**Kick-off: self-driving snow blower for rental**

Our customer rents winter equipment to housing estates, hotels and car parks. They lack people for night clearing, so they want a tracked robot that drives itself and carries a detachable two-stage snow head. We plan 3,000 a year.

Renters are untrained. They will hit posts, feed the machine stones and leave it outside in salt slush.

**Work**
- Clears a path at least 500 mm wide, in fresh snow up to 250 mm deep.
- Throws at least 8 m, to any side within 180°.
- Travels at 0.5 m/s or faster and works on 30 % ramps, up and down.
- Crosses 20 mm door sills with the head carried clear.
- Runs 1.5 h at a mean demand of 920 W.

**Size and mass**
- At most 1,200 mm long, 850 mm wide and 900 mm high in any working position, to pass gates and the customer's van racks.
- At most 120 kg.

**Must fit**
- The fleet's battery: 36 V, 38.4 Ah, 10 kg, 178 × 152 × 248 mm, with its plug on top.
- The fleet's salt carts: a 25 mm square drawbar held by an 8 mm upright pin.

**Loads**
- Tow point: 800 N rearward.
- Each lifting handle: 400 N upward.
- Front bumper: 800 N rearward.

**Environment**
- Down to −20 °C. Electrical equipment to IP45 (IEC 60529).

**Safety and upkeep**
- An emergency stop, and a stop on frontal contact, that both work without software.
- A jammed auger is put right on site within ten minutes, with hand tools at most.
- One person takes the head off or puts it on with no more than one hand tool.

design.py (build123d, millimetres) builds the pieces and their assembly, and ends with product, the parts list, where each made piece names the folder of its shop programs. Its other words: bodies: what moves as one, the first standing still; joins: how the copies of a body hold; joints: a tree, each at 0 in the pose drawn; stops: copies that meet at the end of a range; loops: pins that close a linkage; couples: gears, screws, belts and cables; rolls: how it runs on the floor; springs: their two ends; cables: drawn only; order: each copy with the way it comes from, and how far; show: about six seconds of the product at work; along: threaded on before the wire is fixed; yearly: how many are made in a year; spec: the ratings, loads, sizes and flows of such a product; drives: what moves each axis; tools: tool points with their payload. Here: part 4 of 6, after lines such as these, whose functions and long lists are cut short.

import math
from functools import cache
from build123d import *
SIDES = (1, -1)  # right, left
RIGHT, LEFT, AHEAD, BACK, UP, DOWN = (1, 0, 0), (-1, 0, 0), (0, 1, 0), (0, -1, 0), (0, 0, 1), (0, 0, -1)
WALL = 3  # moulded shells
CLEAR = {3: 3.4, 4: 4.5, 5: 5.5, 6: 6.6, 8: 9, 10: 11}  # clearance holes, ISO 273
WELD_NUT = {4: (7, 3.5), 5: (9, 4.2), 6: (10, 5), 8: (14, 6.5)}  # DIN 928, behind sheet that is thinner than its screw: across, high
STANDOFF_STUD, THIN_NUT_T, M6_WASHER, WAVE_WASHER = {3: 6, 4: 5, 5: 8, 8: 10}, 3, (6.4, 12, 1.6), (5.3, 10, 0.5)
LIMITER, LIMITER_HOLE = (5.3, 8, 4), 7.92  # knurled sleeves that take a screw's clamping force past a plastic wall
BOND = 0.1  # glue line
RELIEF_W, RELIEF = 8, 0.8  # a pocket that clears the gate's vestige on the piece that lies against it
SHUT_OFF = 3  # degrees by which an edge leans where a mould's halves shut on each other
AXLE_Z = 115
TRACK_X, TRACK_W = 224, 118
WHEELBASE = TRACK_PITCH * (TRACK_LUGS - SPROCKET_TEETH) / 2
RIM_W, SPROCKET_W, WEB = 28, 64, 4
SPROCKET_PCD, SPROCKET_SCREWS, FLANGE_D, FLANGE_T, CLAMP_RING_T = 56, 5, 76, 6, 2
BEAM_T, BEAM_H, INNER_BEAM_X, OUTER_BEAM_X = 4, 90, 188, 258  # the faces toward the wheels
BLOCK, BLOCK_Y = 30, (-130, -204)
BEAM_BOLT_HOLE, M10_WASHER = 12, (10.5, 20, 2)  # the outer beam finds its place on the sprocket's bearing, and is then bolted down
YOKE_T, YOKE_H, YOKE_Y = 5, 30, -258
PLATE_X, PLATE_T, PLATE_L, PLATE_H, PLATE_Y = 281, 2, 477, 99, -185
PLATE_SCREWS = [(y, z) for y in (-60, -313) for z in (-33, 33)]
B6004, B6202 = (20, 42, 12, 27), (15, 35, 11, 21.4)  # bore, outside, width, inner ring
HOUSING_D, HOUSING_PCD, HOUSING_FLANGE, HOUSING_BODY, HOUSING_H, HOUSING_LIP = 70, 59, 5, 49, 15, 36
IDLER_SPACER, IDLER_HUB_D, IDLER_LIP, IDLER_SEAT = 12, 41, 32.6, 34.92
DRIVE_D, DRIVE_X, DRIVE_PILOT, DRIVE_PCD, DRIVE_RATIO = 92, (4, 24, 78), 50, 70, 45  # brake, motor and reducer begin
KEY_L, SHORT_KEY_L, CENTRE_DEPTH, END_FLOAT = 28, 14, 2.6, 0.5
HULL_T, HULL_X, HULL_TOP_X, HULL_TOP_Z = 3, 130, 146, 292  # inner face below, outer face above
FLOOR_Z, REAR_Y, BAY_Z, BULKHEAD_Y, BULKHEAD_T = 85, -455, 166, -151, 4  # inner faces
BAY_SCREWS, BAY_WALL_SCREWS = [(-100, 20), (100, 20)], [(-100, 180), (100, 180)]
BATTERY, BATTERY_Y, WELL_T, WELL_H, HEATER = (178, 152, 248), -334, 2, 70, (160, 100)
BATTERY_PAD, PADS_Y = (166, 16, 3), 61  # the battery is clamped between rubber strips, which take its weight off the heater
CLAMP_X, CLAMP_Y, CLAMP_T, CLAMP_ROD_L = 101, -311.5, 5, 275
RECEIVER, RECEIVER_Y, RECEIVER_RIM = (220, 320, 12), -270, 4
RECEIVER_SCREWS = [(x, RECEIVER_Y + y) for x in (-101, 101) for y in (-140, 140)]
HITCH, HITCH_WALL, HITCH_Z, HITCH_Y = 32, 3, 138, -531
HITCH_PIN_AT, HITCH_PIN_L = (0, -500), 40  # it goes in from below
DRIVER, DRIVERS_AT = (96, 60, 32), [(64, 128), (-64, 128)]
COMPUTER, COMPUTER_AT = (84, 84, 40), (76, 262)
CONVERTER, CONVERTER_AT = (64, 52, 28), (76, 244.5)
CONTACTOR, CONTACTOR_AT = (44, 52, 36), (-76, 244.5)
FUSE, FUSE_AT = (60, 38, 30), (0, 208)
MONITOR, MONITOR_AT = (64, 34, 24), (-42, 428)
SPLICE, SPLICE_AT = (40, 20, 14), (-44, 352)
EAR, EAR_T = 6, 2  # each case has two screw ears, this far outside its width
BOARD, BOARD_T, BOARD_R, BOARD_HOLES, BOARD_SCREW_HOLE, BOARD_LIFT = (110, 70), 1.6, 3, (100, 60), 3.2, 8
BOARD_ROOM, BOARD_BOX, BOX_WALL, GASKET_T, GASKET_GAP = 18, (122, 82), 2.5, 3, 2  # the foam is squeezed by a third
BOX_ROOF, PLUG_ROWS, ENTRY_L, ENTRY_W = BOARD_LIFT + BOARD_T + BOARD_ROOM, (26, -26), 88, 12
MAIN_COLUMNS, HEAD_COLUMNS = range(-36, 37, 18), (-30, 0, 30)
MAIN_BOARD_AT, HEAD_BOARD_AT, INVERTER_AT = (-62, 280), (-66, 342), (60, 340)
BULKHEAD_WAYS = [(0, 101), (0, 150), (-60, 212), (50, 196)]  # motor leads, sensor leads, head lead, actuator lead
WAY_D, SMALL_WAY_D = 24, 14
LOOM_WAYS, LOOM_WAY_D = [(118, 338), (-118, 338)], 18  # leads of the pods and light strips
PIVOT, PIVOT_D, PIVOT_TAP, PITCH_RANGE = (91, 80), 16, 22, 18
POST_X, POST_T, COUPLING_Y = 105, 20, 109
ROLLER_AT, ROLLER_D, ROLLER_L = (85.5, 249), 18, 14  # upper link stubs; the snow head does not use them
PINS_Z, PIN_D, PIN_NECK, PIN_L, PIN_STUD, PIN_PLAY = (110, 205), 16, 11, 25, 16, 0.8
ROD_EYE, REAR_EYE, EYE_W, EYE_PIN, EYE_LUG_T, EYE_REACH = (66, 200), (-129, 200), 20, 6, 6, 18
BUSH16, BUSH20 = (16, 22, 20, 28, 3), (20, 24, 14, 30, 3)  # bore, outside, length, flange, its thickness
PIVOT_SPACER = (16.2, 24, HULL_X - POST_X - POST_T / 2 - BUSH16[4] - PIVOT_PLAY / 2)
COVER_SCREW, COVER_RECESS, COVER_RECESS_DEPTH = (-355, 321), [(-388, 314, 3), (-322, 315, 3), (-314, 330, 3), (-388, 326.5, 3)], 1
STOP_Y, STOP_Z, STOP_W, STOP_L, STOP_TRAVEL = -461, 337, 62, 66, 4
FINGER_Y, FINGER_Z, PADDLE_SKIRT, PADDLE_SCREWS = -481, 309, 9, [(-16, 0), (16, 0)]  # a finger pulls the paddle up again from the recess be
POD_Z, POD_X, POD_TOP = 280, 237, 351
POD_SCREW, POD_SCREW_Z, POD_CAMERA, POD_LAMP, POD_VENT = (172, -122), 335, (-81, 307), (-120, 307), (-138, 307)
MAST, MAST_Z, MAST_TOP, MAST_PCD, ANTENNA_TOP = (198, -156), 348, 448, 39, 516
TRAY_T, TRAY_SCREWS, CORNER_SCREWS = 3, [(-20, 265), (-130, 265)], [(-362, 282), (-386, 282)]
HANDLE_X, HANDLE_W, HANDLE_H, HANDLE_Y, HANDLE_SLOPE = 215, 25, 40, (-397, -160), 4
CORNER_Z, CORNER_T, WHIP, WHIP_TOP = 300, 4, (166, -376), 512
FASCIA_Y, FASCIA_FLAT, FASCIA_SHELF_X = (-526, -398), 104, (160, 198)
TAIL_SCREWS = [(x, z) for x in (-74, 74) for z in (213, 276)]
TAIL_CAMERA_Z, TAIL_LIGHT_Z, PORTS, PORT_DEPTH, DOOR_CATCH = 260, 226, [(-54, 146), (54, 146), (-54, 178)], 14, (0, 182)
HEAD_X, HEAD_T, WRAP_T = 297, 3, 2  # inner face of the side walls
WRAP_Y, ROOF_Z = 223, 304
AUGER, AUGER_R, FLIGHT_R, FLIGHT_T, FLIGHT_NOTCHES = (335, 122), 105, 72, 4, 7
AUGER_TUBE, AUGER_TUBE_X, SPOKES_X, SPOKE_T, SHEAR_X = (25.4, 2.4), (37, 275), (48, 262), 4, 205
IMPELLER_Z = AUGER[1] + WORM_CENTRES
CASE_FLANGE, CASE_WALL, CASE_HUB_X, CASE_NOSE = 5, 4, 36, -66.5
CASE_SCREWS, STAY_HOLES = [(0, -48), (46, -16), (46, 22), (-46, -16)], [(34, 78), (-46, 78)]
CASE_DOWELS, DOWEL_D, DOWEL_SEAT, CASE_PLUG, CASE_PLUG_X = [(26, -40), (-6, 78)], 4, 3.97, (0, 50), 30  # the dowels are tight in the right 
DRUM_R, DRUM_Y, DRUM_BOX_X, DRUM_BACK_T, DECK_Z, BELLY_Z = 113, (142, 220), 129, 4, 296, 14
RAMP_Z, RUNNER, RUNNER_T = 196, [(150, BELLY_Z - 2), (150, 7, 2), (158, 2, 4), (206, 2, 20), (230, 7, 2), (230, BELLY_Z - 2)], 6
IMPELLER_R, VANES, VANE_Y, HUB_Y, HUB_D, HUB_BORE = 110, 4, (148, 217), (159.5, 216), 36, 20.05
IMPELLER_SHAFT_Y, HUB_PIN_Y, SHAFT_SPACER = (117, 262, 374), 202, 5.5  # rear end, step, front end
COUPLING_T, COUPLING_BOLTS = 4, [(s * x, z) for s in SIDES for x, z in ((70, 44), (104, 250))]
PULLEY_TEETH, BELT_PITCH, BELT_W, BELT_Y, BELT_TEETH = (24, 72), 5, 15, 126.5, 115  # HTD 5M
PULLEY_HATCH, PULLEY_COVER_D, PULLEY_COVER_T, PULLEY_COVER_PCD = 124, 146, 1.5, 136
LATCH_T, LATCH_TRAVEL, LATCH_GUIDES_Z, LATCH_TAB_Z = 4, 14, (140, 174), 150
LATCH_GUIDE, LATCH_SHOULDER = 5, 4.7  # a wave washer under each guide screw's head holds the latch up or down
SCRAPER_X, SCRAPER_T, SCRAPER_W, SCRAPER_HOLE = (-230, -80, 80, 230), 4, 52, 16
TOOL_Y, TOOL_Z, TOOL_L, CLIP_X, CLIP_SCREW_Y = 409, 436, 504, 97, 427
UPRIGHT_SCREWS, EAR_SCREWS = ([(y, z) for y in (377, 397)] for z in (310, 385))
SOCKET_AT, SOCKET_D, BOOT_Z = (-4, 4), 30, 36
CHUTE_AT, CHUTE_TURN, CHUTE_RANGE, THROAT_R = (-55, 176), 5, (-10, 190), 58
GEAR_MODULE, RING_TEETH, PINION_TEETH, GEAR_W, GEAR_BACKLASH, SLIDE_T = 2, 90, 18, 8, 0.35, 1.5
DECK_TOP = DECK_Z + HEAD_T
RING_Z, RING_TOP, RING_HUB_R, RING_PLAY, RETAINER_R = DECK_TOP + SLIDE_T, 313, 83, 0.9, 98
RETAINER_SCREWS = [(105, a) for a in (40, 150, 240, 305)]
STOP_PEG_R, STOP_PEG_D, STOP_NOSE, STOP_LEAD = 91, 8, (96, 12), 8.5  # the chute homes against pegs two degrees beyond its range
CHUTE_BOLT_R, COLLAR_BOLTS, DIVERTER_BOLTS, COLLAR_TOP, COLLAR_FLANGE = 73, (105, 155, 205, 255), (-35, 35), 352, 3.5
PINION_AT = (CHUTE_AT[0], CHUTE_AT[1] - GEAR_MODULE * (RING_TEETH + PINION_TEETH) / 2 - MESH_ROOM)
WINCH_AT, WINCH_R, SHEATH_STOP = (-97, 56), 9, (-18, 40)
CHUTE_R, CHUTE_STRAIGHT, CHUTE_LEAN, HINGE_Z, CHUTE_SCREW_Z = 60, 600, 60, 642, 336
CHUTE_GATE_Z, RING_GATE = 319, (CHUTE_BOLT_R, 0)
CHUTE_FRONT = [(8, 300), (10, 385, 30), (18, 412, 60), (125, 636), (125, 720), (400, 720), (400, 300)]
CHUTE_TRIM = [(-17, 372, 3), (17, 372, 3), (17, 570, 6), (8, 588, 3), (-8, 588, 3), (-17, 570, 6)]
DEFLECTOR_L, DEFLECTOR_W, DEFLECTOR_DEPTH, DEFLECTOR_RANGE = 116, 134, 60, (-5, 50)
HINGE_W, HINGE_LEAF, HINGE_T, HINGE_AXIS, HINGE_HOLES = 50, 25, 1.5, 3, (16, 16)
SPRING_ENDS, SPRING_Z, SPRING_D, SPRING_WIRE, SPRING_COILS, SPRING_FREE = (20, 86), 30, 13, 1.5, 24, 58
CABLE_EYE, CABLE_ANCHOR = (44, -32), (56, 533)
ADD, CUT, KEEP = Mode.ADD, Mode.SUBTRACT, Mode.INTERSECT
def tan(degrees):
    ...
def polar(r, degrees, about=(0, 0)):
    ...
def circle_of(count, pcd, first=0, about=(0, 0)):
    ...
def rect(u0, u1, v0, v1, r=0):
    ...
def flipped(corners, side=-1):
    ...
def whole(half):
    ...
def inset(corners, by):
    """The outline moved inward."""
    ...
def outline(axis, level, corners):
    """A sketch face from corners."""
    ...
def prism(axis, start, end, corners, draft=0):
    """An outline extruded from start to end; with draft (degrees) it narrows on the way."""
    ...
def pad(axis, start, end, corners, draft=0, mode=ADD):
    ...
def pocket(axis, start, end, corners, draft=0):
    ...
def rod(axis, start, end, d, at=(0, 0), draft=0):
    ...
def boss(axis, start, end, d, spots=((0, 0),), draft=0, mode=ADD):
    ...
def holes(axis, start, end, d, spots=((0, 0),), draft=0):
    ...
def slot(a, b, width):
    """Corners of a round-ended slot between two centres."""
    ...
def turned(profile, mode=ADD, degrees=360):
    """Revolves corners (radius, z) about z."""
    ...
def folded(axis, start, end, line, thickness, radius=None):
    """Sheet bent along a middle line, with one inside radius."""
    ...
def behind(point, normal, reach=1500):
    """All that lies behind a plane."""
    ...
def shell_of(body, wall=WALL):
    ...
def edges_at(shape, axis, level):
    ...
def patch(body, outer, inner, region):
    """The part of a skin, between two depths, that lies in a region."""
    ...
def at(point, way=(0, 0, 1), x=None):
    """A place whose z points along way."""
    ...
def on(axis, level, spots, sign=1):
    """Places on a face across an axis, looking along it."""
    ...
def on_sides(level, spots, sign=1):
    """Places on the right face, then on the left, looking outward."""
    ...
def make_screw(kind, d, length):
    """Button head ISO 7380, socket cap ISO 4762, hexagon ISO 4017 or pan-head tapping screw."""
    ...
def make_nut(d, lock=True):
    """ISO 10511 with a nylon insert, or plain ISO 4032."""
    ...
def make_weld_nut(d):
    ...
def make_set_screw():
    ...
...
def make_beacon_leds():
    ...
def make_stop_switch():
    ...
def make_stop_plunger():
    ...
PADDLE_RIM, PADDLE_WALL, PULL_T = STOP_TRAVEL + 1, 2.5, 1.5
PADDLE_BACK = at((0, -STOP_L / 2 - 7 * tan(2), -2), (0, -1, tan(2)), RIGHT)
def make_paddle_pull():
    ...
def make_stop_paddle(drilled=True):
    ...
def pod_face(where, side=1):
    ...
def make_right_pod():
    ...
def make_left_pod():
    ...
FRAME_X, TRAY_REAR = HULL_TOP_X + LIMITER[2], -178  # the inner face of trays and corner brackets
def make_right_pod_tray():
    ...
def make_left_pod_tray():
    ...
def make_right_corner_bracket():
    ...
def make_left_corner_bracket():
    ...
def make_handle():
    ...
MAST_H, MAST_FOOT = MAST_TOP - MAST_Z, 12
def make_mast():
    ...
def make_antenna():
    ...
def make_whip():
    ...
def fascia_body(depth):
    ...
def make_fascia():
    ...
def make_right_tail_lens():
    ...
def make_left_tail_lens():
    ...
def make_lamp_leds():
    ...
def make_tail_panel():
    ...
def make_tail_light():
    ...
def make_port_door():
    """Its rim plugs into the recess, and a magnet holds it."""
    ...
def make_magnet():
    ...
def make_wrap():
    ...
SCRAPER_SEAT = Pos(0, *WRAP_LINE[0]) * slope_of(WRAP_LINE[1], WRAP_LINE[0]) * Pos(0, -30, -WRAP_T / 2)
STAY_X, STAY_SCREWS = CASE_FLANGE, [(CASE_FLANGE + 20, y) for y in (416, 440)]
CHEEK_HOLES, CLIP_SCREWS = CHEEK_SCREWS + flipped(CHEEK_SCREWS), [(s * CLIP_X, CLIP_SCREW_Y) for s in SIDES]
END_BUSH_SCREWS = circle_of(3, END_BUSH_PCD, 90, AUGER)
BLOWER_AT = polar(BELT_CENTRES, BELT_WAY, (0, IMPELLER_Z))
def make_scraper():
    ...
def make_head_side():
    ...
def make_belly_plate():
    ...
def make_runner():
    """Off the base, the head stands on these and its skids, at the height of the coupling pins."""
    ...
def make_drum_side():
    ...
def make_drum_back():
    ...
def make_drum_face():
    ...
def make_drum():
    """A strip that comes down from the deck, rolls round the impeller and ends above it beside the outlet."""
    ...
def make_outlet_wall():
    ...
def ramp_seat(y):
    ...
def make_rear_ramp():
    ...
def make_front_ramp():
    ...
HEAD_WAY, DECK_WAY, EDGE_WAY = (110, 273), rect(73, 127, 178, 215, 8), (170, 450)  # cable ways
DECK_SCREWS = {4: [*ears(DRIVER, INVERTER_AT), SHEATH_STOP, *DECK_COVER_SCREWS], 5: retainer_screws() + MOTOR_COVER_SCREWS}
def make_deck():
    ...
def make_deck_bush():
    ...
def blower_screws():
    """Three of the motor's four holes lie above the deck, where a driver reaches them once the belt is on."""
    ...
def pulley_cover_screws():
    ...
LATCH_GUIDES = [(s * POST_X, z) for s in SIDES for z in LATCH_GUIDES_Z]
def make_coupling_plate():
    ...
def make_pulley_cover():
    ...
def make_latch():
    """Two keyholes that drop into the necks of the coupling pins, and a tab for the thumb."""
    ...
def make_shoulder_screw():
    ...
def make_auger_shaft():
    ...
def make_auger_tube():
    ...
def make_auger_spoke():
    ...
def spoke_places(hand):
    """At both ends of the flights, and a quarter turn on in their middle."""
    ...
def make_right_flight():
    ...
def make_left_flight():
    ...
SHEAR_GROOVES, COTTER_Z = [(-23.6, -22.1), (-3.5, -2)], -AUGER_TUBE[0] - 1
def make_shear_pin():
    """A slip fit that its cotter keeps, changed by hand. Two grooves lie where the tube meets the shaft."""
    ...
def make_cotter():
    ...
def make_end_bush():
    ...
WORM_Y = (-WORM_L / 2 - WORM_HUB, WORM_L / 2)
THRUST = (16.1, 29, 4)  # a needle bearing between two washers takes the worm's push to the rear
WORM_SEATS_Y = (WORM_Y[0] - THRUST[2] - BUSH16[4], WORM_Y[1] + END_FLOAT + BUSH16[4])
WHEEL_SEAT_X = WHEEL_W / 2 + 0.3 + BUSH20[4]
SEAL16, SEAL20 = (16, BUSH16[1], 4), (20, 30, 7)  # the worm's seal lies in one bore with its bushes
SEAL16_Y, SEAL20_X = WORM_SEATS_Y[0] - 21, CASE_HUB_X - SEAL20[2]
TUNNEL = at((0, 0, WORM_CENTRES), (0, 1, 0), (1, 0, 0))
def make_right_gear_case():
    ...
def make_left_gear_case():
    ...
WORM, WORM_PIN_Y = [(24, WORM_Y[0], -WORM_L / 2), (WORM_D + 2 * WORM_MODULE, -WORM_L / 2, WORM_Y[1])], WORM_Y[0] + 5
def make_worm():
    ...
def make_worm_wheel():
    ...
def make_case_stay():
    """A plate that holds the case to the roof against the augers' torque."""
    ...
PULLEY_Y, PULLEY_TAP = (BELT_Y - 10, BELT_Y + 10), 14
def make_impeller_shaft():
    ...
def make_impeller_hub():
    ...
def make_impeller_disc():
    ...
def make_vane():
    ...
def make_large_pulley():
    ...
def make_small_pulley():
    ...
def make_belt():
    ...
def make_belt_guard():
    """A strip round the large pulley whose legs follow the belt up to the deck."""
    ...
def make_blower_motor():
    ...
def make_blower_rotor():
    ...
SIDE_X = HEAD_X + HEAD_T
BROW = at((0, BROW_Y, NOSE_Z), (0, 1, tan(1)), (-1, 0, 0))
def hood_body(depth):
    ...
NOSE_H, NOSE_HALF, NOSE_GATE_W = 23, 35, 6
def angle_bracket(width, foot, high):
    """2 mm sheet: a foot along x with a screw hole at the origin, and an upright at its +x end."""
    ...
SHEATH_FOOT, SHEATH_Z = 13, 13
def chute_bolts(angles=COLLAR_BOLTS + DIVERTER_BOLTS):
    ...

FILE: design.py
RETAINER_ROOM = [(0, DECK_TOP), (RETAINER_R - WALL, DECK_TOP), (RETAINER_R - WALL - 0.3, RING_Z + GEAR_W + 0.3, WALL / 2), (0, RING_Z + GEAR_W + 0.3)]


def pinion_gate():
    return prism("z", DECK_TOP, RING_TOP, rect(-23.5, 23.5, -RETAINER_R - 5, -RING_HUB_R - 4, 2), SHUT_OFF)


def belt_gate():
    return prism("z", DECK_TOP, RING_Z + GEAR_W + 0.3, rect(73.5, RETAINER_R + 4, -53.5, -35.5, 2), SHUT_OFF)


def make_retainer():
    top = RING_Z + GEAR_W + 0.3 + WALL
    pegs = [polar(STOP_PEG_R, 180 + end + s * STOP_LEAD) for end, s in zip(CHUTE_RANGE, (-1, 1))]
    with BuildPart() as retainer:
        turned([(0, DECK_TOP), (RETAINER_R, DECK_TOP), (RETAINER_R - 0.3, top, 2), (0, top)])
        add([Rot(0, 0, a) * prism("z", DECK_TOP, DECK_TOP + WALL, slot((r - 10, 0), (r, 0), 13)) for r, a in RETAINER_SCREWS])
        fillet(edges_at(retainer, "z", DECK_TOP + WALL).filter_by(lambda edge: edge.geom_type == GeomType.CIRCLE and edge.radius > RING_HUB_R), WALL / 2)
        turned(RETAINER_ROOM, CUT)
        holes("z", DECK_TOP, top, 2 * RING_HUB_R + RING_PLAY)
        holes("z", DECK_TOP, top, CLEAR[5], [polar(r, a) for r, a in RETAINER_SCREWS])
        add([pinion_gate(), belt_gate()], mode=CUT)
        boss("z", top - 1, RING_TOP + COLLAR_FLANGE, STOP_PEG_D, pegs, 1)
        fillet(edges_at(retainer, "z", top).filter_by(lambda edge: edge.geom_type == GeomType.CIRCLE and edge.radius < STOP_PEG_D), WALL / 4)
        holes("z", RING_TOP + COLLAR_FLANGE, top - 0.5, 3.6, pegs, 1)
    return retainer.part


# Chute, about its own axis

def chute_back(z):
    """How far the chute's back has leaned over at a height."""
    up = min(max(z - COLLAR_TOP, 0), CHUTE_STRAIGHT - COLLAR_TOP)
    return -CHUTE_R + 0.19 * up + 0.00078 * up * up + max(z - CHUTE_STRAIGHT, 0) / tan(CHUTE_LEAN)


def chute_section(z, depth, reach=180):
    """Round at the foot, a flat back with bevels at the top."""
    f = min(max(z - COLLAR_TOP, 0) / (CHUTE_STRAIGHT - COLLAR_TOP), 1)
    back, side, r = chute_back(z), CHUTE_R - 2 * f, 54 - 44 * f
    half = [(back + reach + 2 * depth, side + 2), (back + 35 - 3 * f, side - 0.4, r), (back, 25 + 3 * f, r)]
    return inset([*half, *[(x, -y, *rest) for x, y, *rest in half[::-1]]], depth)


@cache
def chute_body(depth):
    levels = [COLLAR_TOP + (CHUTE_STRAIGHT - COLLAR_TOP) * k / 5 for k in range(6)]
    with BuildPart() as chute:
        pad("z", 290, COLLAR_TOP, chute_section(COLLAR_TOP, depth))
        add(Solid.make_loft([outline("z", z, chute_section(z, depth)).outer_wire() for z in levels]))
        add(Solid.extrude(outline("z", CHUTE_STRAIGHT, chute_section(CHUTE_STRAIGHT, depth)), (80 / tan(CHUTE_LEAN), 0, 80)))
    return chute.part


HINGE = Pos(chute_back(HINGE_Z), 0, HINGE_Z) * Rot(0, -CHUTE_LEAN, 0)  # x up the chute, z out of its back
CHUTE_WALL = 3.2


def chute_rim():
    top = prism("y", -100, 100, [(-2, 20), (-2, -3), (-32, -103), (100, -103), (100, 20)])
    return [prism("y", -100, 100, CHUTE_FRONT), HINGE * top, behind((-CHUTE_R, 0, RING_TOP + 0.2), (-tan(SHUT_OFF), 0, 1))]


def hinge_holes(sign):
    return [(sign * HINGE_HOLES[0], s * HINGE_HOLES[1]) for s in SIDES]


def chute_side(where):
    """The place on the chute's left side wall at (x, z)."""
    (x0, y0, _), (x1, y1, _) = chute_section(where[1], 0)[:2]
    return at((where[0], y1 + (y0 - y1) * (where[0] - x1) / (x0 - x1), where[1]), (y1 - y0, x0 - x1, 2 * (x0 - x1) / (CHUTE_STRAIGHT - COLLAR_TOP) * (where[1] > COLLAR_TOP)))


def collar_screws(r, draft=0):
    """Two at the back and one on each side, on a wall that leans in by draft."""
    back = [on("x", -r + up * tan(draft), [(0, CHUTE_SCREW_Z + up)], -1)[0] for up in (-7.5, 7.5)]
    return [*back, *(on("y", s * r, [CHUTE_SIDE_SCREW], s)[0] for s in SIDES)]


def chute_holes():
    """For the hinge, the sheath stop and the collar: each a place on the outer face and a diameter."""
    return [*((HINGE * Pos(*p, 0), CLEAR[4]) for p in hinge_holes(-1)), (chute_side(CABLE_ANCHOR), CLEAR[4]), *((place, CLEAR[5]) for place in collar_screws(CHUTE_R))]


def make_chute(drilled=True):
    with BuildPart() as chute:
        shell_of(chute_body, CHUTE_WALL)
        add(chute_rim(), mode=CUT)
        if drilled:
            add([place * rod("z", -6, 2, d) for place, d in chute_holes()], mode=CUT)
    return chute.part


CHUTE_SIDE_SCREW = (2, CHUTE_SCREW_Z)


def make_chute_trim():
    with BuildPart() as trim:
        patch(chute_body, -2.2, -BOND, prism("x", -80, 60, CHUTE_TRIM))
    return trim.part


COLLAR_SPLIT = 12


def collar_room(grow):
    """The chute's foot and the diverter's bore, which widen toward the top."""
    bore = [(CHUTE_R, 25, 54), (25, CHUTE_R + 0.45, 20), (-25, CHUTE_R - 0.4, 54), (-CHUTE_R, 25, 54)]
    return prism("z", RING_TOP, COLLAR_TOP, inset([*bore, *[(x, -y, r) for x, y, r in bore[::-1]]], -0.1 - grow), 0.6 if grow else -0.6)


def collar(bolts, ribs, side):
    boss("z", RING_TOP, RING_TOP + COLLAR_FLANGE, 2 * RING_HUB_R - 2, draft=3)
    add(collar_room(3.8))
    rib = Solid.make_loft([outline("z", z, rect(CHUTE_R + 1.5, r, -t, t)).outer_wire() for z, r, t in ((RING_TOP + 1, RING_HUB_R - 4, 1.3), (COLLAR_TOP - 5, CHUTE_R + 4.5, 0.9))], True)
    add([Rot(0, 0, a) * rib for a in ribs])
    add([collar_room(0), behind((COLLAR_SPLIT - side * 0.3, 0, RING_TOP), (-side, 0, -tan(0.6)))], mode=CUT)
    holes("z", RING_TOP, RING_TOP + 5, CLEAR[5], chute_bolts(bolts))


def chute_gate_relief():
    return prism("z", RING_TOP, CHUTE_GATE_Z + RELIEF_W / 2, rect(-CHUTE_R - RELIEF - 0.5, 4 - CHUTE_R, -RELIEF_W / 2 - 0.5, RELIEF_W / 2 + 0.5, 1.5), SHUT_OFF)


def ring_gate_relief():
    return rod("z", RING_TOP, RING_TOP + RELIEF, RELIEF_W, RING_GATE, 30)


def make_chute_collar():
    with BuildPart() as rear:
        collar(COLLAR_BOLTS, (120, 140, 168, 192, 220, 240), 1)
        pad("z", RING_TOP, RING_TOP + COLLAR_FLANGE, rect(-STOP_NOSE[0], 6 - RING_HUB_R, -STOP_NOSE[1] / 2, STOP_NOSE[1] / 2, 2), 3)
        add([chute_gate_relief(), *(place * rod("z", -6, 10, CLEAR[5]) for place in collar_screws(CHUTE_R))], mode=CUT)
    return rear.part


def make_plume_diverter():
    with BuildPart() as diverter:
        collar(DIVERTER_BOLTS, (-55, -18, 18, 55), -1)
        add(ring_gate_relief(), mode=CUT)
    return diverter.part


# Deflector, in the hinge's frame

@cache
def deflector_body(depth):
    half = DEFLECTOR_W / 2
    with BuildPart() as deflector:
        pad("x", -60, 160, inset(whole([(half + 1, -90), (half - 0.5, -24, 10), (43, 0, 10)]), depth))
    return deflector.part


def deflector_rim():
    edge = [(-21.5, 10), (-15, -DEFLECTOR_DEPTH, 8), (84, -DEFLECTOR_DEPTH, 30), (DEFLECTOR_L + 1.5, -3), (DEFLECTOR_L + 1, 10), (200, 10), (200, -120), (-100, -120), (-100, 10)]
    return [prism("y", -100, 100, edge)]


def make_deflector():
    with BuildPart() as deflector:
        shell_of(deflector_body)
        add(deflector_rim(), mode=CUT)
        pocket("z", -WALL - 1, 1, rect(-40, 4, -36, 36, 2))
        holes("z", -WALL, 0, CLEAR[4], [*hinge_holes(1), (SPRING_ENDS[1] + SHEATH_FOOT, 0)])
        holes("y", 0, 80, CLEAR[5], [CABLE_EYE])
    return deflector.part


def hinge_leaf(sign, knuckles):
    pad("z", 0, HINGE_T, rect(sign * 3.3, sign * HINGE_LEAF, -HINGE_W / 2, HINGE_W / 2))
    for y0, y1 in knuckles:
        boss("y", y0, y1, 2 * HINGE_AXIS - 0.2, [(0, HINGE_AXIS)])
        pad("z", 0.2, HINGE_T, rect(0, sign * 4, y0, y1))
    holes("z", 0, HINGE_T, CLEAR[4], hinge_holes(sign))


def make_fixed_leaf():
    with BuildPart() as leaf:
        hinge_leaf(-1, [(-HINGE_W / 2, -10.2), (10.2, HINGE_W / 2)])
        boss("y", -11, 11, 3, [(0, HINGE_AXIS)])
    return leaf.part


def make_moving_leaf():
    with BuildPart() as leaf:
        hinge_leaf(1, [(-10, 10)])
        holes("y", -11, 11, 3.1, [(0, HINGE_AXIS)])
    return leaf.part


def make_spring_bracket():
    z, back = HINGE_T + 1, -HINGE_LEAF - 3
    with BuildPart() as bracket:
        folded("y", -23, 23, [(-9, z), (back, z), (back, SPRING_Z), (SPRING_ENDS[0], SPRING_Z)], 2)
        for s in SIDES:
            pocket("x", back - 2, 40, [(s * 23, 9), (s * 10, 22), (s * 10, 40), (s * 30, 40), (s * 30, 9)])
        holes("z", 0, 5, CLEAR[4], hinge_holes(-1))
        holes("z", SPRING_Z - 2, SPRING_Z + 2, 4, [(SPRING_ENDS[0] - 5, 0)])
    return bracket.part


def make_spring_anchor():
    with BuildPart() as anchor:
        angle_bracket(18, SHEATH_FOOT, SPRING_Z + 7)
        holes("x", SHEATH_FOOT - 2, SHEATH_FOOT, 4, [(0, SPRING_Z + 2)])
    return anchor.part


def make_spring():
    return make_ring(SPRING_D - 2 * SPRING_WIRE, SPRING_D, SPRING_ENDS[1] - SPRING_ENDS[0])


# Places

def gear_side(s):
    return Pos(0, 0, AXLE_Z) * Rot(0, 0 if s > 0 else 180, 0)


def on_axle(x, y=0, sign=1):
    """On the right axle, then on the left, z outward (or inward)."""
    return [gear_side(s) * at((x, y, 0), (sign, 0, 0), (0, 1, 0)) for s in SIDES]


def on_gear(x, spots):
    return [gear_side(s) * place for s in SIDES for place in on("x", x, spots)]


def plate_sides(inner, thick):
    """A flat piece on the right, then the same piece on the left."""
    return [Pos(inner, 0, 0), Pos(-inner - thick, 0, 0)]


def along_y(point):
    return at(point, (0, 1, 0), (1, 0, 0))


def on_wall(y, where, sign):
    return at((where[0], y, where[1]), (0, sign, 0), (1, 0, 0))


def within(frame, places):
    return [frame * place for place in places]


def on_skin(body, point, way, depth, x=(0, 0, 1)):
    """The place where a line along way meets a body's skin at a depth, z out of the body."""
    hit, normal = max(body(depth).find_intersection_points(Axis(point, way)), key=lambda found: found[0].dot(Vector(way)))
    return at(hit, normal, Vector(x).cross(normal))


IMPELLER = along_y((0, 0, IMPELLER_Z))
BLOWER = along_y((BLOWER_AT[0], 0, BLOWER_AT[1]))
CASE = Pos(0, *AUGER)
AUGERS = [CASE * at((0, 0, 0), (s, 0, 0), (0, 0, 1)) for s in SIDES]
CHUTE = Pos(*CHUTE_AT, 0) * Rot(0, 0, CHUTE_TURN)
DEFLECTOR = CHUTE * HINGE
STOP = Pos(0, STOP_Y, STOP_Z)
TOOL = Pos(-6, TOOL_Y, TOOL_Z)
PANEL_Y = FASCIA_Y[0] - WALL
EYE_LUG_X = EYE_W / 2 + 0.3 + EYE_LUG_T / 2
EYE_GRIP = EYE_W + 0.6 + 2 * EYE_LUG_T + 0.3
LATCH_Y = COUPLING_Y + COUPLING_T + 0.05 + LATCH_T / 2
BATTERY_Z = FLOOR_Z + WELL_T + BATTERY_PAD[2]
CLAMP_Z = BATTERY_Z + BATTERY[2] + BATTERY_PAD[2]
COUPLING_SEAT_Y = DRUM_Y[0] - DRUM_BACK_T - WELD_NUT[8][1]
BOARD_WALL = on_wall(BULKHEAD_Y, MAIN_BOARD_AT, -1)
BOARD_DECK = Pos(*HEAD_BOARD_AT, DECK_TOP)
SHEATH_BRACKET = Pos(*SHEATH_STOP, DECK_TOP) * Rot(0, 0, 176)
CHUTE_FLANK = Plane(CHUTE * chute_side(CABLE_ANCHOR))
ANCHOR = at(CHUTE_FLANK.offset(0.06).origin, CHUTE_FLANK.z_dir, Plane(DEFLECTOR).x_dir.project_to_plane(CHUTE_FLANK))
EYE = DEFLECTOR * at((CABLE_EYE[0], DEFLECTOR_W / 2 - 0.2, CABLE_EYE[1]), (0, 1, 0))
TOP_ANCHOR = DEFLECTOR * Pos(SPRING_ENDS[1] + SHEATH_FOOT, 0, 0) * Rot(0, 0, 180)
HANDLE_SEAT = Pos(0, TRAY_REAR, POD_Z) * Rot(HANDLE_SLOPE, 0, 0) * Pos(0, HANDLE_Y[1] - TRAY_REAR, HANDLE_H / 2)
PINION_TURN = 5  # so that the teeth mesh as drawn

# Rows of weld nuts: the sheet, their size, their places, and the move that takes them clear of its folds
WELD_NUTS = [
    ("Hull floor-1", 4, on("z", BAY_Z - HULL_T, BAY_SCREWS, -1), (RIGHT, 250)), ("Hull floor-1", 4, on("y", REAR_Y - HULL_T, CASES_ON_REAR, -1), (BACK, 10)),
    ("Hull floor-1", 5, on("z", FLOOR_Z, RECEIVER_SCREWS), (UP, 220)), ("Hull floor-1", 5, on("y", REAR_Y, TAIL_POSTS), (UP, 130)),
    ("Hull floor-1", 6, on("z", FLOOR_Z, CLAMP_RODS), (UP, 220)), ("Hitch-1", 8, on("z", HITCH_Z + HITCH / 2, [HITCH_PIN_AT]), (UP, 10)),
    ("Housing wrap-1", 4, on("y", WRAP_Y + WRAP_T / 2, CHEEK_HOLES), (AHEAD, 240)), ("Housing wrap-1", 5, on("z", ROOF_Z - WRAP_T / 2, CLIP_SCREWS, -1), (AHEAD, 50)),
    ("Housing wrap-1", 4, on("z", ROOF_Z - WRAP_T / 2, ears(MONITOR, MONITOR_AT), -1), (AHEAD, 50)),
    *(("Deck-1", d, on("z", DECK_Z, spots, -1), (DOWN, 10)) for d, spots in DECK_SCREWS.items()),
    ("Drum back-1", 8, on("y", DRUM_Y[0] - DRUM_BACK_T, COUPLING_BOLTS, -1), (BACK, 10)), ("Gear case stay-1", 6, on("z", ROOF_Z - WRAP_T / 2 - HEAD_T, STAY_SCREWS, -1), (RIGHT, 30)),
]
for k, (s, hand) in enumerate(zip(SIDES, ("Right", "Left")), 1):
    WELD_NUTS += [
        (f"{hand} hull side-1", 5, on("x", s * (HULL_TOP_X - HULL_T), SIDE_SCREWS, -s), ((-s, 0, 0), 20)),
        (f"{hand} pod tray-1", 5, on("z", POD_Z - TRAY_T, flipped([POD_SCREW], s), -1), (DOWN, 30)),
        (f"Housing side-{k}", 5, on("x", s * HEAD_X, UPRIGHT_SCREWS, -s), ((-s, 0, 0), 10)),
    ]


def weld_nuts(d):
    return [place for _, size, places, _ in WELD_NUTS if size == d for place in places]


if __name__ == "__main__":
    button, cap, hexagon, tapping = (lambda d, length, kind=kind: make_screw(kind, d, length) for kind in ("button", "cap", "hex", "tapping"))
    copies = lambda piece, places: [place * piece for place in places]
    gear = [gear_side(s) for s in SIDES]
    tracks = [side * Pos(TRACK_X, 0, 0) for side in gear]
    housings = [*on_axle(OUTER_BEAM_X + BEAM_T), IMPELLER * Pos(0, 0, DRUM_Y[0])]
    idler_bearings = [place for s in (0, 1) for x in IDLER_BEARINGS_X for place in [on_axle(x, -WHEELBASE)[s]]]
    lugs = lambda eye: [eye * Pos(s * EYE_LUG_X, 0, 0) for s in SIDES]
    masts = [Pos(s * MAST[0], MAST[1], MAST_Z) for s in SIDES]
    gear_motors = [Pos(*where, DECK_Z) for where in (PINION_AT, WINCH_AT)]
    shear_pins = [place * at((AUGER_TUBE[0] / 2, 0, SHEAR_X), (1, 0, 0), (0, 0, 1)) for place in AUGERS]
    end_bushes = [CASE * at((s * HEAD_X, 0, 0), (-s, 0, 0), (0, 0, 1)) for s in SIDES]
    board_seats, sheath_stops = [BOARD_WALL, BOARD_DECK], [SHEATH_BRACKET, ANCHOR]
    board_corners = lambda z: [seat * Pos(*p, z) for seat in board_seats for p in board_holes()]
    leaf_holes = [*hinge_holes(-1), *hinge_holes(1), (SPRING_ENDS[1] + SHEATH_FOOT, 0)]
    leaf_depths, leaf_tops = [CHUTE_WALL * math.sin(math.radians(CHUTE_LEAN))] * 2 + [WALL] * 3, [HINGE_T + 2] * 2 + [HINGE_T] * 2 + [2]
    assembly = Compound(children=[
        make_hull_floor(),  # Hull floor-1
        make_right_hull_side(),  # Right hull side-1
        make_left_hull_side(),  # Left hull side-1
        make_bulkhead(),  # Bulkhead-1
        make_bay_floor(),  # Bay floor-1
        *copies(make_weld_nut(4), weld_nuts(4)),  # M4 weld nut
        *copies(make_weld_nut(5), weld_nuts(5)),  # M5 weld nut
        *copies(make_weld_nut(6), weld_nuts(6)),  # M6 weld nut
        *copies(make_weld_nut(8), weld_nuts(8)),  # M8 weld nut
        *copies(button(4, 10), on("z", BAY_Z + 2, BAY_SCREWS)),  # Bay screw
        *copies(button(4, 6), [*on("y", BULKHEAD_Y - EAR_T, CASES_ON_BULKHEAD, -1), *on("y", BULKHEAD_Y + BULKHEAD_T + 2, BAY_WALL_SCREWS)]),  # Bulkhead screw
        Pos(0, BATTERY_Y, FLOOR_Z) * make_battery_well(),  # Battery well-1
        Pos(0, BATTERY_Y, FLOOR_Z + WELL_T) * make_block((*HEATER, BATTERY_PAD[2]), 8),  # Battery heater-1
        *copies(make_block(BATTERY_PAD), [*(Pos(0, BATTERY_Y + s * PADS_Y, FLOOR_Z + WELL_T) for s in SIDES), Pos(0, CLAMP_Y, BATTERY_Z + BATTERY[2])]),  # Battery pad
        Pos(0, BATTERY_Y, BATTERY_Z) * make_battery(),  # Battery-1
        Pos(BATTERY_SOCKET[0], BATTERY_Y + BATTERY_SOCKET[1], BATTERY_Z + BATTERY[2]) * make_battery_plug(),  # Battery plug-1
        Pos(0, 0, CLAMP_Z) * make_battery_clamp(),  # Battery clamp-1
        *copies(make_pin(6, CLAMP_ROD_L), on("z", FLOOR_Z - 2, CLAMP_RODS)),  # Clamp rod
        *copies(make_nut(6), on("z", CLAMP_Z + CLAMP_T, CLAMP_RODS)),  # Clamp nut
        make_receiver(),  # Charging receiver-1
        *copies(button(5, 12), on("z", FLOOR_Z - HULL_T - RECEIVER_RIM, RECEIVER_SCREWS, -1)),  # Receiver screw
        make_hitch_plate(),  # Hitch plate-1
        make_hitch(),  # Hitch-1
        on("z", HITCH_Z - HITCH / 2, [HITCH_PIN_AT], -1)[0] * make_thumb_screw(),  # Hitch pin-1
        *copies(make_inner_beam(), gear),  # Inner beam
        *copies(make_outer_beam(), gear),  # Outer beam
        *copies(make_frame_block(), [side * Pos(0, y, 0) for side in gear for y in BLOCK_Y]),  # Frame block
        *copies(make_ring(*M10_WASHER), on_gear(OUTER_BEAM_X + BEAM_T, [(y, 0) for y in BLOCK_Y])),  # Beam washer
        *copies(hexagon(10, 25), on_gear(OUTER_BEAM_X + BEAM_T + M10_WASHER[2], [(y, 0) for y in BLOCK_Y])),  # Beam bolt
        *copies(make_standoff(4, PLATE_X - OUTER_BEAM_X - BEAM_T), on_gear(OUTER_BEAM_X + BEAM_T, PLATE_SCREWS)),  # Plate standoff
        *copies(make_side_plate(), gear),  # Side plate
        *copies(button(4, 10), on_gear(PLATE_X + PLATE_T, PLATE_SCREWS)),  # Plate screw
        *copies(make_drive_brake(), on_axle(0)),  # Drive brake
        *copies(make_drive_motor(), on_axle(0)),  # Drive motor
        *copies(make_drive_rotor(), on_axle(0)),  # Drive rotor
        *copies(make_drive_reducer(), on_axle(0)),  # Drive reducer
        *copies(make_drive_output(), on_axle(0)),  # Drive output
        *copies(cap(6, 16), on_gear(HULL_X + HULL_T, circle_of(4, DRIVE_PCD, 45))),  # Reducer screw
        *copies(make_sprocket_shaft(), on_axle(0)),  # Sprocket shaft
        *copies(make_key(KEY_L), [*on_axle(DRIVE_KEY_X), AUGERS[0]]),  # Key
        *copies(make_sprocket_flange(), on_axle(TRACK_X - WEB / 2 - FLANGE_T)),  # Sprocket flange
        *copies(make_sprocket(), on_axle(TRACK_X)),  # Sprocket
        *copies(make_clamp_ring(), on_axle(TRACK_X + WEB / 2)),  # Clamp ring
        *copies(cap(6, 12), [axle * Pos(*p, 0) for axle in on_axle(TRACK_X + WEB / 2 + CLAMP_RING_T) for p in circle_of(SPROCKET_SCREWS, SPROCKET_PCD)]),  # Sprocket screw
        *copies(make_bearing_housing(), housings),  # Bearing housing
        *copies(make_outer_ring(B6004), housings),  # Shaft bearing outer
        *copies(make_inner_ring(B6004), housings),  # Shaft bearing inner
        *copies(button(4, 10), [place * Pos(*p, HOUSING_FLANGE) for place in housings for p in circle_of(4, HOUSING_PCD)]),  # Housing screw
        *copies(make_idler(), on_axle(TRACK_X, -WHEELBASE)),  # Idler
        *copies(make_idler_axle(), on_axle(0, -WHEELBASE)),  # Idler axle
        *copies(make_outer_ring(B6202), idler_bearings),  # Idler bearing outer
        *copies(make_inner_ring(B6202), idler_bearings),  # Idler bearing inner
        *copies(make_ring(15.2, 20, IDLER_SPACER), [place * Pos(0, 0, B6202[2]) for place in idler_bearings]),  # Idler spacer
        *copies(make_yoke_arm(), [side * Pos(x, 0, 0) for side in gear for x in YOKE_ARMS_X]),  # Yoke arm
        *copies(make_yoke_bridge(), gear),  # Yoke bridge
        *copies(hexagon(8, 60), [side * at((TRACK_X - 4, YOKE_Y + 5.3, 0), (0, -1, 0)) for side in gear]),  # Tension screw
        *copies(make_nut(8, False), [side * at((TRACK_X - 4, BLOCK_Y[1] - BLOCK / 2, 0), (0, -1, 0)) for side in gear]),  # Tension lock nut
        *copies(make_ring(13, 24, 2.5), on_axle(OUTER_BEAM_X + BEAM_T, -WHEELBASE)),  # Axle washer
        *copies(make_nut(12), on_axle(OUTER_BEAM_X + BEAM_T + 2.5, -WHEELBASE)),  # Axle nut
        *copies(make_track(), tracks),  # Track
        *copies(make_track_cord(), tracks),  # Track cord
        *copies(make_stud(), [track * place for track in tracks for place in stud_places()]),  # Stud
        *copies(make_case(DRIVER), [on_wall(BULKHEAD_Y, where, -1) for where in DRIVERS_AT]),  # Track driver
        on_wall(BULKHEAD_Y, COMPUTER_AT, -1) * make_case(COMPUTER),  # Computer-1
        on_wall(REAR_Y, CONVERTER_AT, 1) * make_case(CONVERTER),  # Converter-1
        on_wall(REAR_Y, CONTACTOR_AT, 1) * make_case(CONTACTOR),  # Contactor-1
        on_wall(REAR_Y, FUSE_AT, 1) * make_case(FUSE),  # Fuse box-1
        Pos(*INVERTER_AT, DECK_TOP) * make_case(DRIVER),  # Blower inverter-1
        Pos(*MONITOR_AT, ROOF_Z + WRAP_T / 2) * make_case(MONITOR),  # Edge monitor-1
        on_wall(BULKHEAD_Y, SPLICE_AT, -1) * make_block(SPLICE, 3),  # Lamp splice-1
        *copies(button(4, 10), [*on("y", REAR_Y + EAR_T, CASES_ON_REAR), *on("z", DECK_TOP + EAR_T, ears(DRIVER, INVERTER_AT)), *on("z", ROOF_Z + WRAP_T / 2 + EAR_T, ears(MONITOR, MONITOR_AT))]),  # Case screw
        BOARD_WALL * Pos(0, 0, BOARD_LIFT) * make_main_board(),  # Main board-1
        BOARD_DECK * Pos(0, 0, BOARD_LIFT) * make_head_board(),  # Head board-1
        *copies(make_standoff(3, BOARD_LIFT), board_corners(0)),  # Board standoff
        *copies(make_standoff(3, BOARD_ROOM), board_corners(BOARD_LIFT + BOARD_T)),  # Board cover standoff
        *copies(make_board_gasket(), board_seats),  # Board gasket
        *copies(make_board_cover(), board_seats),  # Board cover

        *copies(make_cable_entry(MAIN_COLUMNS), [BOARD_WALL * Pos(0, y, BOX_ROOF) for y in PLUG_ROWS]),  # Main cable entry
        *copies(make_cable_entry(HEAD_COLUMNS), [BOARD_DECK * Pos(0, y, BOX_ROOF) for y in PLUG_ROWS]),  # Head cable entry
        *copies(button(3, 8), board_corners(BOX_ROOF + BOX_WALL)),  # Board screw
        *copies(make_grommet(BULKHEAD_T), on("y", BULKHEAD_Y, BULKHEAD_WAYS)),  # Grommet
        on("y", REAR_Y - HULL_T, [TAIL_WAY])[0] * make_grommet(HULL_T),  # Tail grommet-1
        *copies(make_cable_bush(SMALL_WAY_D, HULL_T), [*on("x", HULL_TOP_X - HULL_T, [SIDE_WAY], -1), *on("z", FLOOR_Z, [RECEIVER_WAY])]),  # Small cable bush
        *copies(make_cable_bush(LOOM_WAY_D, BULKHEAD_T), on("y", BULKHEAD_Y, LOOM_WAYS, -1)),  # Loom bush
        make_deck_bush(),  # Deck bush-1
        *copies(make_carrier_post(), [Pos(s * POST_X, 0, 0) for s in SIDES]),  # Carrier post
        make_carrier_bridge(),  # Carrier bridge-1
        *copies(make_eye_lug(), lugs(Pos(0, *REAR_EYE) * Rot(0, 0, 180))),  # Eye lug
        *copies(make_float_lug(), lugs(Pos(0, *ROD_EYE))),  # Float lug
        at((0, *PIVOT), (1, 0, 0)) * make_cross_shaft(),  # Cross shaft-1
        *copies(make_bush(BUSH16), [*on_sides(POST_X + POST_T / 2, [PIVOT], -1), *[CASE * TUNNEL * at((0, 0, y), (0, 0, s)) for y, s in zip(WORM_SEATS_Y, (-1, 1))]]),  # Flanged bush
        *copies(make_ring(*PIVOT_SPACER), on_sides(HULL_X, [PIVOT], -1)),  # Pivot spacer
        *copies(button(8, 20), on_sides(HULL_X + HULL_T, [PIVOT])),  # Pivot screw
        *copies(make_coupling_pin(), on("y", COUPLING_Y, [(s * POST_X, z) for s in SIDES for z in PINS_Z])),  # Coupling pin
        *copies(make_roller(), on_sides(POST_X - POST_T / 2, [ROLLER_AT], -1)),  # Link sleeve
        *copies(button(8, 30), on_sides(POST_X - POST_T / 2 - ROLLER_L, [ROLLER_AT], -1)),  # Sleeve screw
        Pos(0, *REAR_EYE) * make_actuator(),  # Lift actuator-1
        Pos(0, *ROD_EYE) * make_actuator_rod(),  # Lift rod-1
        *copies(make_clevis_pin(EYE_GRIP), on("x", -EYE_LUG_X - EYE_LUG_T / 2, [REAR_EYE, ROD_EYE], -1)),  # Clevis pin
        *copies(make_e_clip(), [at((EYE_LUG_X + EYE_LUG_T / 2 + 0.42, *eye), (1, 0, 0), (0, 0, -1)) for eye in (REAR_EYE, ROD_EYE)]),  # E-clip
        make_front_shell(),  # Front shell-1
        make_rear_shell(),  # Rear shell-1
        make_battery_cover(),  # Battery cover-1
        *copies(make_ring(*LIMITER), [*on_sides(HULL_TOP_X, TRAY_SCREWS), *on_sides(HULL_TOP_X, CORNER_SCREWS), *on_sides(SIDE_X, UPRIGHT_SCREWS)]),  # Limiter
        *copies(button(5, 12), on_sides(COVER_SEAT_X, [COVER_SCREW])),  # Cover screw
        make_right_strip_lens(),  # Right strip lens-1
        make_left_strip_lens(),  # Left strip lens-1
        make_right_strip_leds(),  # Right strip LEDs-1
        make_left_strip_leds(),  # Left strip LEDs-1
        make_beacon_lens(),  # Beacon lens-1
        make_beacon_leds(),  # Beacon LEDs-1
        STOP * make_stop_switch(),  # Stop switch-1
        *copies(make_panel_nut(22), [STOP * at((0, 0, -WALL), (0, 0, -1)), *on("y", PANEL_Y + PORT_DEPTH + WALL, PORTS[:2])]),  # Panel nut
        at((*SOCKET_AT, DECK_Z), DOWN) * make_panel_nut(SOCKET_D),  # Socket nut-1
        on("y", PANEL_Y + PORT_DEPTH + WALL, PORTS[2:])[0] * make_panel_nut(16),  # Button nut-1
        STOP * make_stop_plunger(),  # Stop plunger-1
        STOP * make_stop_paddle(),  # Stop paddle-1
        STOP * PADDLE_BACK * make_paddle_pull(),  # Paddle pull-1
        *copies(button(3, 8), within(STOP * PADDLE_BACK, on("z", 0, PADDLE_SCREWS))),  # Paddle screw
        *copies(make_nut(3, False), within(STOP * PADDLE_BACK, on("z", -PADDLE_WALL - PULL_T, PADDLE_SCREWS, -1))),  # Paddle nut
        make_right_pod(),  # Right pod-1
        make_left_pod(),  # Left pod-1
        make_right_pod_tray(),  # Right pod tray-1
        make_left_pod_tray(),  # Left pod tray-1
        make_right_corner_bracket(),  # Right corner bracket-1
        make_left_corner_bracket(),  # Left corner bracket-1
        *copies(make_handle(), [Pos(s * HANDLE_X, 0, 0) * HANDLE_SEAT for s in SIDES]),  # Handle
        *copies(button(5, 16), [*on_sides(FRAME_X + TRAY_T, TRAY_SCREWS), *on_sides(FRAME_X + CORNER_T, CORNER_SCREWS)]),  # Tray screw
        *copies(make_blanking_plug(), on_sides(HANDLE_X + HANDLE_W / 2, CORNER_SCREWS)),  # Handle plug
        *copies(make_standoff(5, POD_SCREW_Z - POD_Z), on("z", POD_Z, [(s * POD_SCREW[0], POD_SCREW[1]) for s in SIDES])),  # Pod standoff
        *copies(cap(5, 12), on("z", POD_SCREW_Z + WALL, [(s * POD_SCREW[0], POD_SCREW[1]) for s in SIDES])),  # Pod screw
        *copies(make_panel_unit(44, 2, 24, 30), [pod_face(POD_CAMERA, s) for s in SIDES]),  # Side camera
        *copies(make_panel_unit(17, 1.5, 12, 14), [pod_face(POD_LAMP, s) for s in SIDES]),  # Side lamp
        *copies(make_mast(), masts),  # Antenna mast
        *copies(tapping(3.5, 19), [mast * Pos(*p, MAST_FOOT) for mast in masts for p in circle_of(3, MAST_PCD, 90)]),  # Mast screw
        *copies(make_antenna(), within(Pos(0, 0, MAST_H), masts)),  # RTK antenna
        Pos(*WHIP, CORNER_Z) * make_whip(),  # Whip antenna-1
        at((*WHIP, CORNER_Z - CORNER_T), (0, 0, -1)) * make_nut(8, False),  # Whip nut-1
        make_fascia(),  # Tail fascia-1
        make_right_tail_lens(),  # Right tail lens-1
        make_left_tail_lens(),  # Left tail lens-1
        *copies(make_lamp_leds(), [on_skin(fascia_body, (s * 170, -400, 280), (0, -1, 0), WALL) for s in SIDES] + [on_skin(hood_body, (s * 165, 400, 355), (0, 1, 0), WALL) for s in SIDES]),  # Lamp LEDs
        make_tail_panel(),  # Tail panel-1
        *copies(make_standoff(5, REAR_Y - HULL_T - FASCIA_Y[0] - WALL), on("y", REAR_Y - HULL_T, TAIL_POSTS, -1)),  # Tail standoff
        make_port_door(),  # Port door-1
        on("y", PANEL_Y, [DOOR_CATCH])[0] * make_magnet(),  # Door magnet-1
        *copies(button(5, 12), on("y", PANEL_Y, TAIL_SCREWS, -1)),  # Tail screw
        *copies(make_stereo_camera(), [on_wall(PANEL_Y, (0, TAIL_CAMERA_Z), -1), BROW * Pos(0, 0, NOSE_H)]),  # Stereo camera
        on_wall(PANEL_Y, (0, TAIL_LIGHT_Z), -1) * make_tail_light(),  # Work light-1
        *copies(make_panel_unit(28, 9, 22, 22), on("y", PANEL_Y + PORT_DEPTH, PORTS[:2], -1)),  # Power socket
        on("y", PANEL_Y + PORT_DEPTH, PORTS[2:], -1)[0] * make_panel_unit(19, 3, 16, 22),  # Power button-1
        make_wrap(),  # Housing wrap-1
        *copies(make_head_side(), plate_sides(HEAD_X, HEAD_T)),  # Housing side
        *copies(make_drum_side(), plate_sides(DRUM_BOX_X, HEAD_T)),  # Drum side
        make_drum_face(),  # Drum face-1
        make_drum(),  # Drum-1
        make_outlet_wall(),  # Outlet wall-1
        ramp_seat(DRUM_Y[0]).location * make_rear_ramp(),  # Rear ramp-1
        ramp_seat(DRUM_Y[1]).location * make_front_ramp(),  # Front ramp-1
        make_drum_back(),  # Drum back-1
        make_deck(),  # Deck-1
        make_belly_plate(),  # Belly plate-1
        *copies(make_runner(), plate_sides(DRUM_BOX_X - RUNNER_T, RUNNER_T)),  # Parking runner
        SCRAPER_SEAT * make_scraper(),  # Scraper-1
        *copies(button(6, 16), within(SCRAPER_SEAT, on("z", WRAP_T, [(x, SCRAPER_HOLE) for x in SCRAPER_X]))),  # Scraper screw
        *copies(make_nut(6), within(SCRAPER_SEAT, on("z", -SCRAPER_T, [(x, SCRAPER_HOLE) for x in SCRAPER_X], -1))),  # Scraper nut
        make_belt_guard(),  # Belt guard-1
        make_coupling_plate(),  # Coupling plate-1
        *copies(make_cable_bush(WAY_D, COUPLING_T), [*on("y", COUPLING_Y + COUPLING_T, [HEAD_WAY]), *on("y", DRUM_Y[0] - DRUM_BACK_T, [HEAD_WAY], -1)]),  # Cable bush
        *copies(make_standoff(8, COUPLING_SEAT_Y - COUPLING_Y - COUPLING_T), on("y", COUPLING_SEAT_Y, COUPLING_BOLTS, -1)),  # Coupling standoff
        *copies(button(8, 16), on("y", COUPLING_Y, COUPLING_BOLTS, -1)),  # Coupling screw
        *copies(make_latch(), [Pos(s * POST_X, LATCH_Y, 0) * Rot(0, 0, 0 if s > 0 else 180) for s in SIDES]),  # Latch
        *copies(make_ring(*WAVE_WASHER), on("y", LATCH_Y + LATCH_T / 2 + 0.05, LATCH_GUIDES)),  # Latch washer
        *copies(make_shoulder_screw(), on("y", COUPLING_Y + COUPLING_T + LATCH_SHOULDER, LATCH_GUIDES)),  # Latch screw
        make_pulley_cover(),  # Pulley cover-1
        *copies(button(4, 6), on("y", COUPLING_Y - PULLEY_COVER_T, pulley_cover_screws(), -1)),  # Pulley cover screw
        BLOWER * make_blower_motor(),  # Blower motor-1
        BLOWER * make_blower_rotor(),  # Blower rotor-1
        *copies(make_ring(*M6_WASHER), on("y", COUPLING_Y + COUPLING_T, blower_screws())),  # Blower washer
        *copies(button(6, 16), on("y", COUPLING_Y + COUPLING_T + M6_WASHER[2], blower_screws())),  # Blower screw
        BLOWER * make_small_pulley(),  # Small pulley-1
        BLOWER * at((16, 0, BELT_Y), (1, 0, 0)) * make_set_screw(),  # Pulley set screw-1
        IMPELLER * make_large_pulley(),  # Large pulley-1
        IMPELLER * Pos(0, 0, BELT_Y + 1) * make_key(SHORT_KEY_L),  # Pulley key-1
        *copies(make_ring(20.2, 26, SHAFT_SPACER), [IMPELLER * Pos(0, 0, y) for y in (PULLEY_Y[1], DRUM_Y[0] + B6004[2])]),  # Shaft spacer
        IMPELLER * at((0, 0, PULLEY_Y[0]), (0, 0, -1)) * make_ring(5.3, 30, 1.5),  # Pulley washer-1
        IMPELLER * at((0, 0, PULLEY_Y[0] - 1.5), (0, 0, -1)) * button(5, 12),  # Pulley screw-1
        make_belt(),  # Belt-1
        IMPELLER * make_impeller_shaft(),  # Impeller shaft-1
        IMPELLER * make_impeller_hub(),  # Impeller hub-1
        IMPELLER * make_impeller_disc(),  # Impeller disc-1
        *copies(make_vane(), [IMPELLER * Rot(0, 0, 45 + 360 * k / VANES) for k in range(VANES)]),  # Impeller vane
        IMPELLER * at((-HUB_D / 2, 0, HUB_PIN_Y), (1, 0, 0)) * make_ring(3.6, 6, HUB_D),  # Hub pin-1
        CASE * TUNNEL * make_worm(),  # Worm-1
        CASE * TUNNEL * at((-12, 0, WORM_PIN_Y), (1, 0, 0)) * make_ring(2.4, 4, 24),  # Worm pin-1
        CASE * TUNNEL * Pos(0, 0, WORM_Y[0] - THRUST[2]) * make_ring(*THRUST),  # Thrust bearing-1
        AUGERS[0] * make_worm_wheel(),  # Worm wheel-1
        CASE * make_right_gear_case(),  # Right gear case-1
        CASE * make_left_gear_case(),  # Left gear case-1
        *copies(make_bush(BUSH20), [place * Pos(0, 0, WHEEL_SEAT_X) for place in AUGERS]),  # Wheel bush
        *copies(make_ring(*SEAL20), [place * Pos(0, 0, SEAL20_X) for place in AUGERS]),  # Auger seal
        CASE * TUNNEL * Pos(0, 0, SEAL16_Y - SEAL16[2]) * make_ring(*SEAL16),  # Worm seal-1
        *copies(cap(5, 20), within(CASE, [*on("x", CASE_FLANGE, CASE_SCREWS), *on("x", CASE_FLANGE + HEAD_T, STAY_HOLES)])),  # Gear case screw
        *copies(make_nut(5), within(CASE, on("x", -CASE_FLANGE, CASE_SCREWS + STAY_HOLES, -1))),  # Gear case nut
        *copies(make_pin(DOWEL_D, 2 * CASE_FLANGE), within(CASE, on("x", -CASE_FLANGE, CASE_DOWELS))),  # Case dowel
        CASE * on("x", CASE_PLUG_X, [CASE_PLUG])[0] * make_case_plug(),  # Fill plug-1
        CASE * on("x", -CASE_PLUG_X, [CASE_PLUG], -1)[0] * make_case_plug(),  # Vent plug-1
        make_case_stay(),  # Gear case stay-1
        *copies(button(6, 12), on("z", ROOF_Z + WRAP_T / 2, STAY_SCREWS)),  # Stay screw
        AUGERS[0] * make_auger_shaft(),  # Auger shaft-1
        *copies(make_auger_tube(), AUGERS),  # Auger tube
        *copies(make_auger_spoke(), [auger * place for auger, s in zip(AUGERS, SIDES) for place in spoke_places(-s)]),  # Auger spoke
        *copies(make_right_flight(), [AUGERS[0] * Rot(0, 0, turn) for turn in (0, 180)]),  # Right flight
        *copies(make_left_flight(), [AUGERS[1] * Rot(0, 0, turn) for turn in (0, 180)]),  # Left flight
        *copies(make_shear_pin(), shear_pins),  # Shear pin
        *copies(make_cotter(), [pin * at((0, 0, COTTER_Z), (1, 0, 0), (0, 0, 1)) for pin in shear_pins]),  # Cotter
        *copies(make_end_bush(), end_bushes),  # End bush
        *copies(button(5, 10), on_sides(SIDE_X, END_BUSH_SCREWS)),  # End bush screw
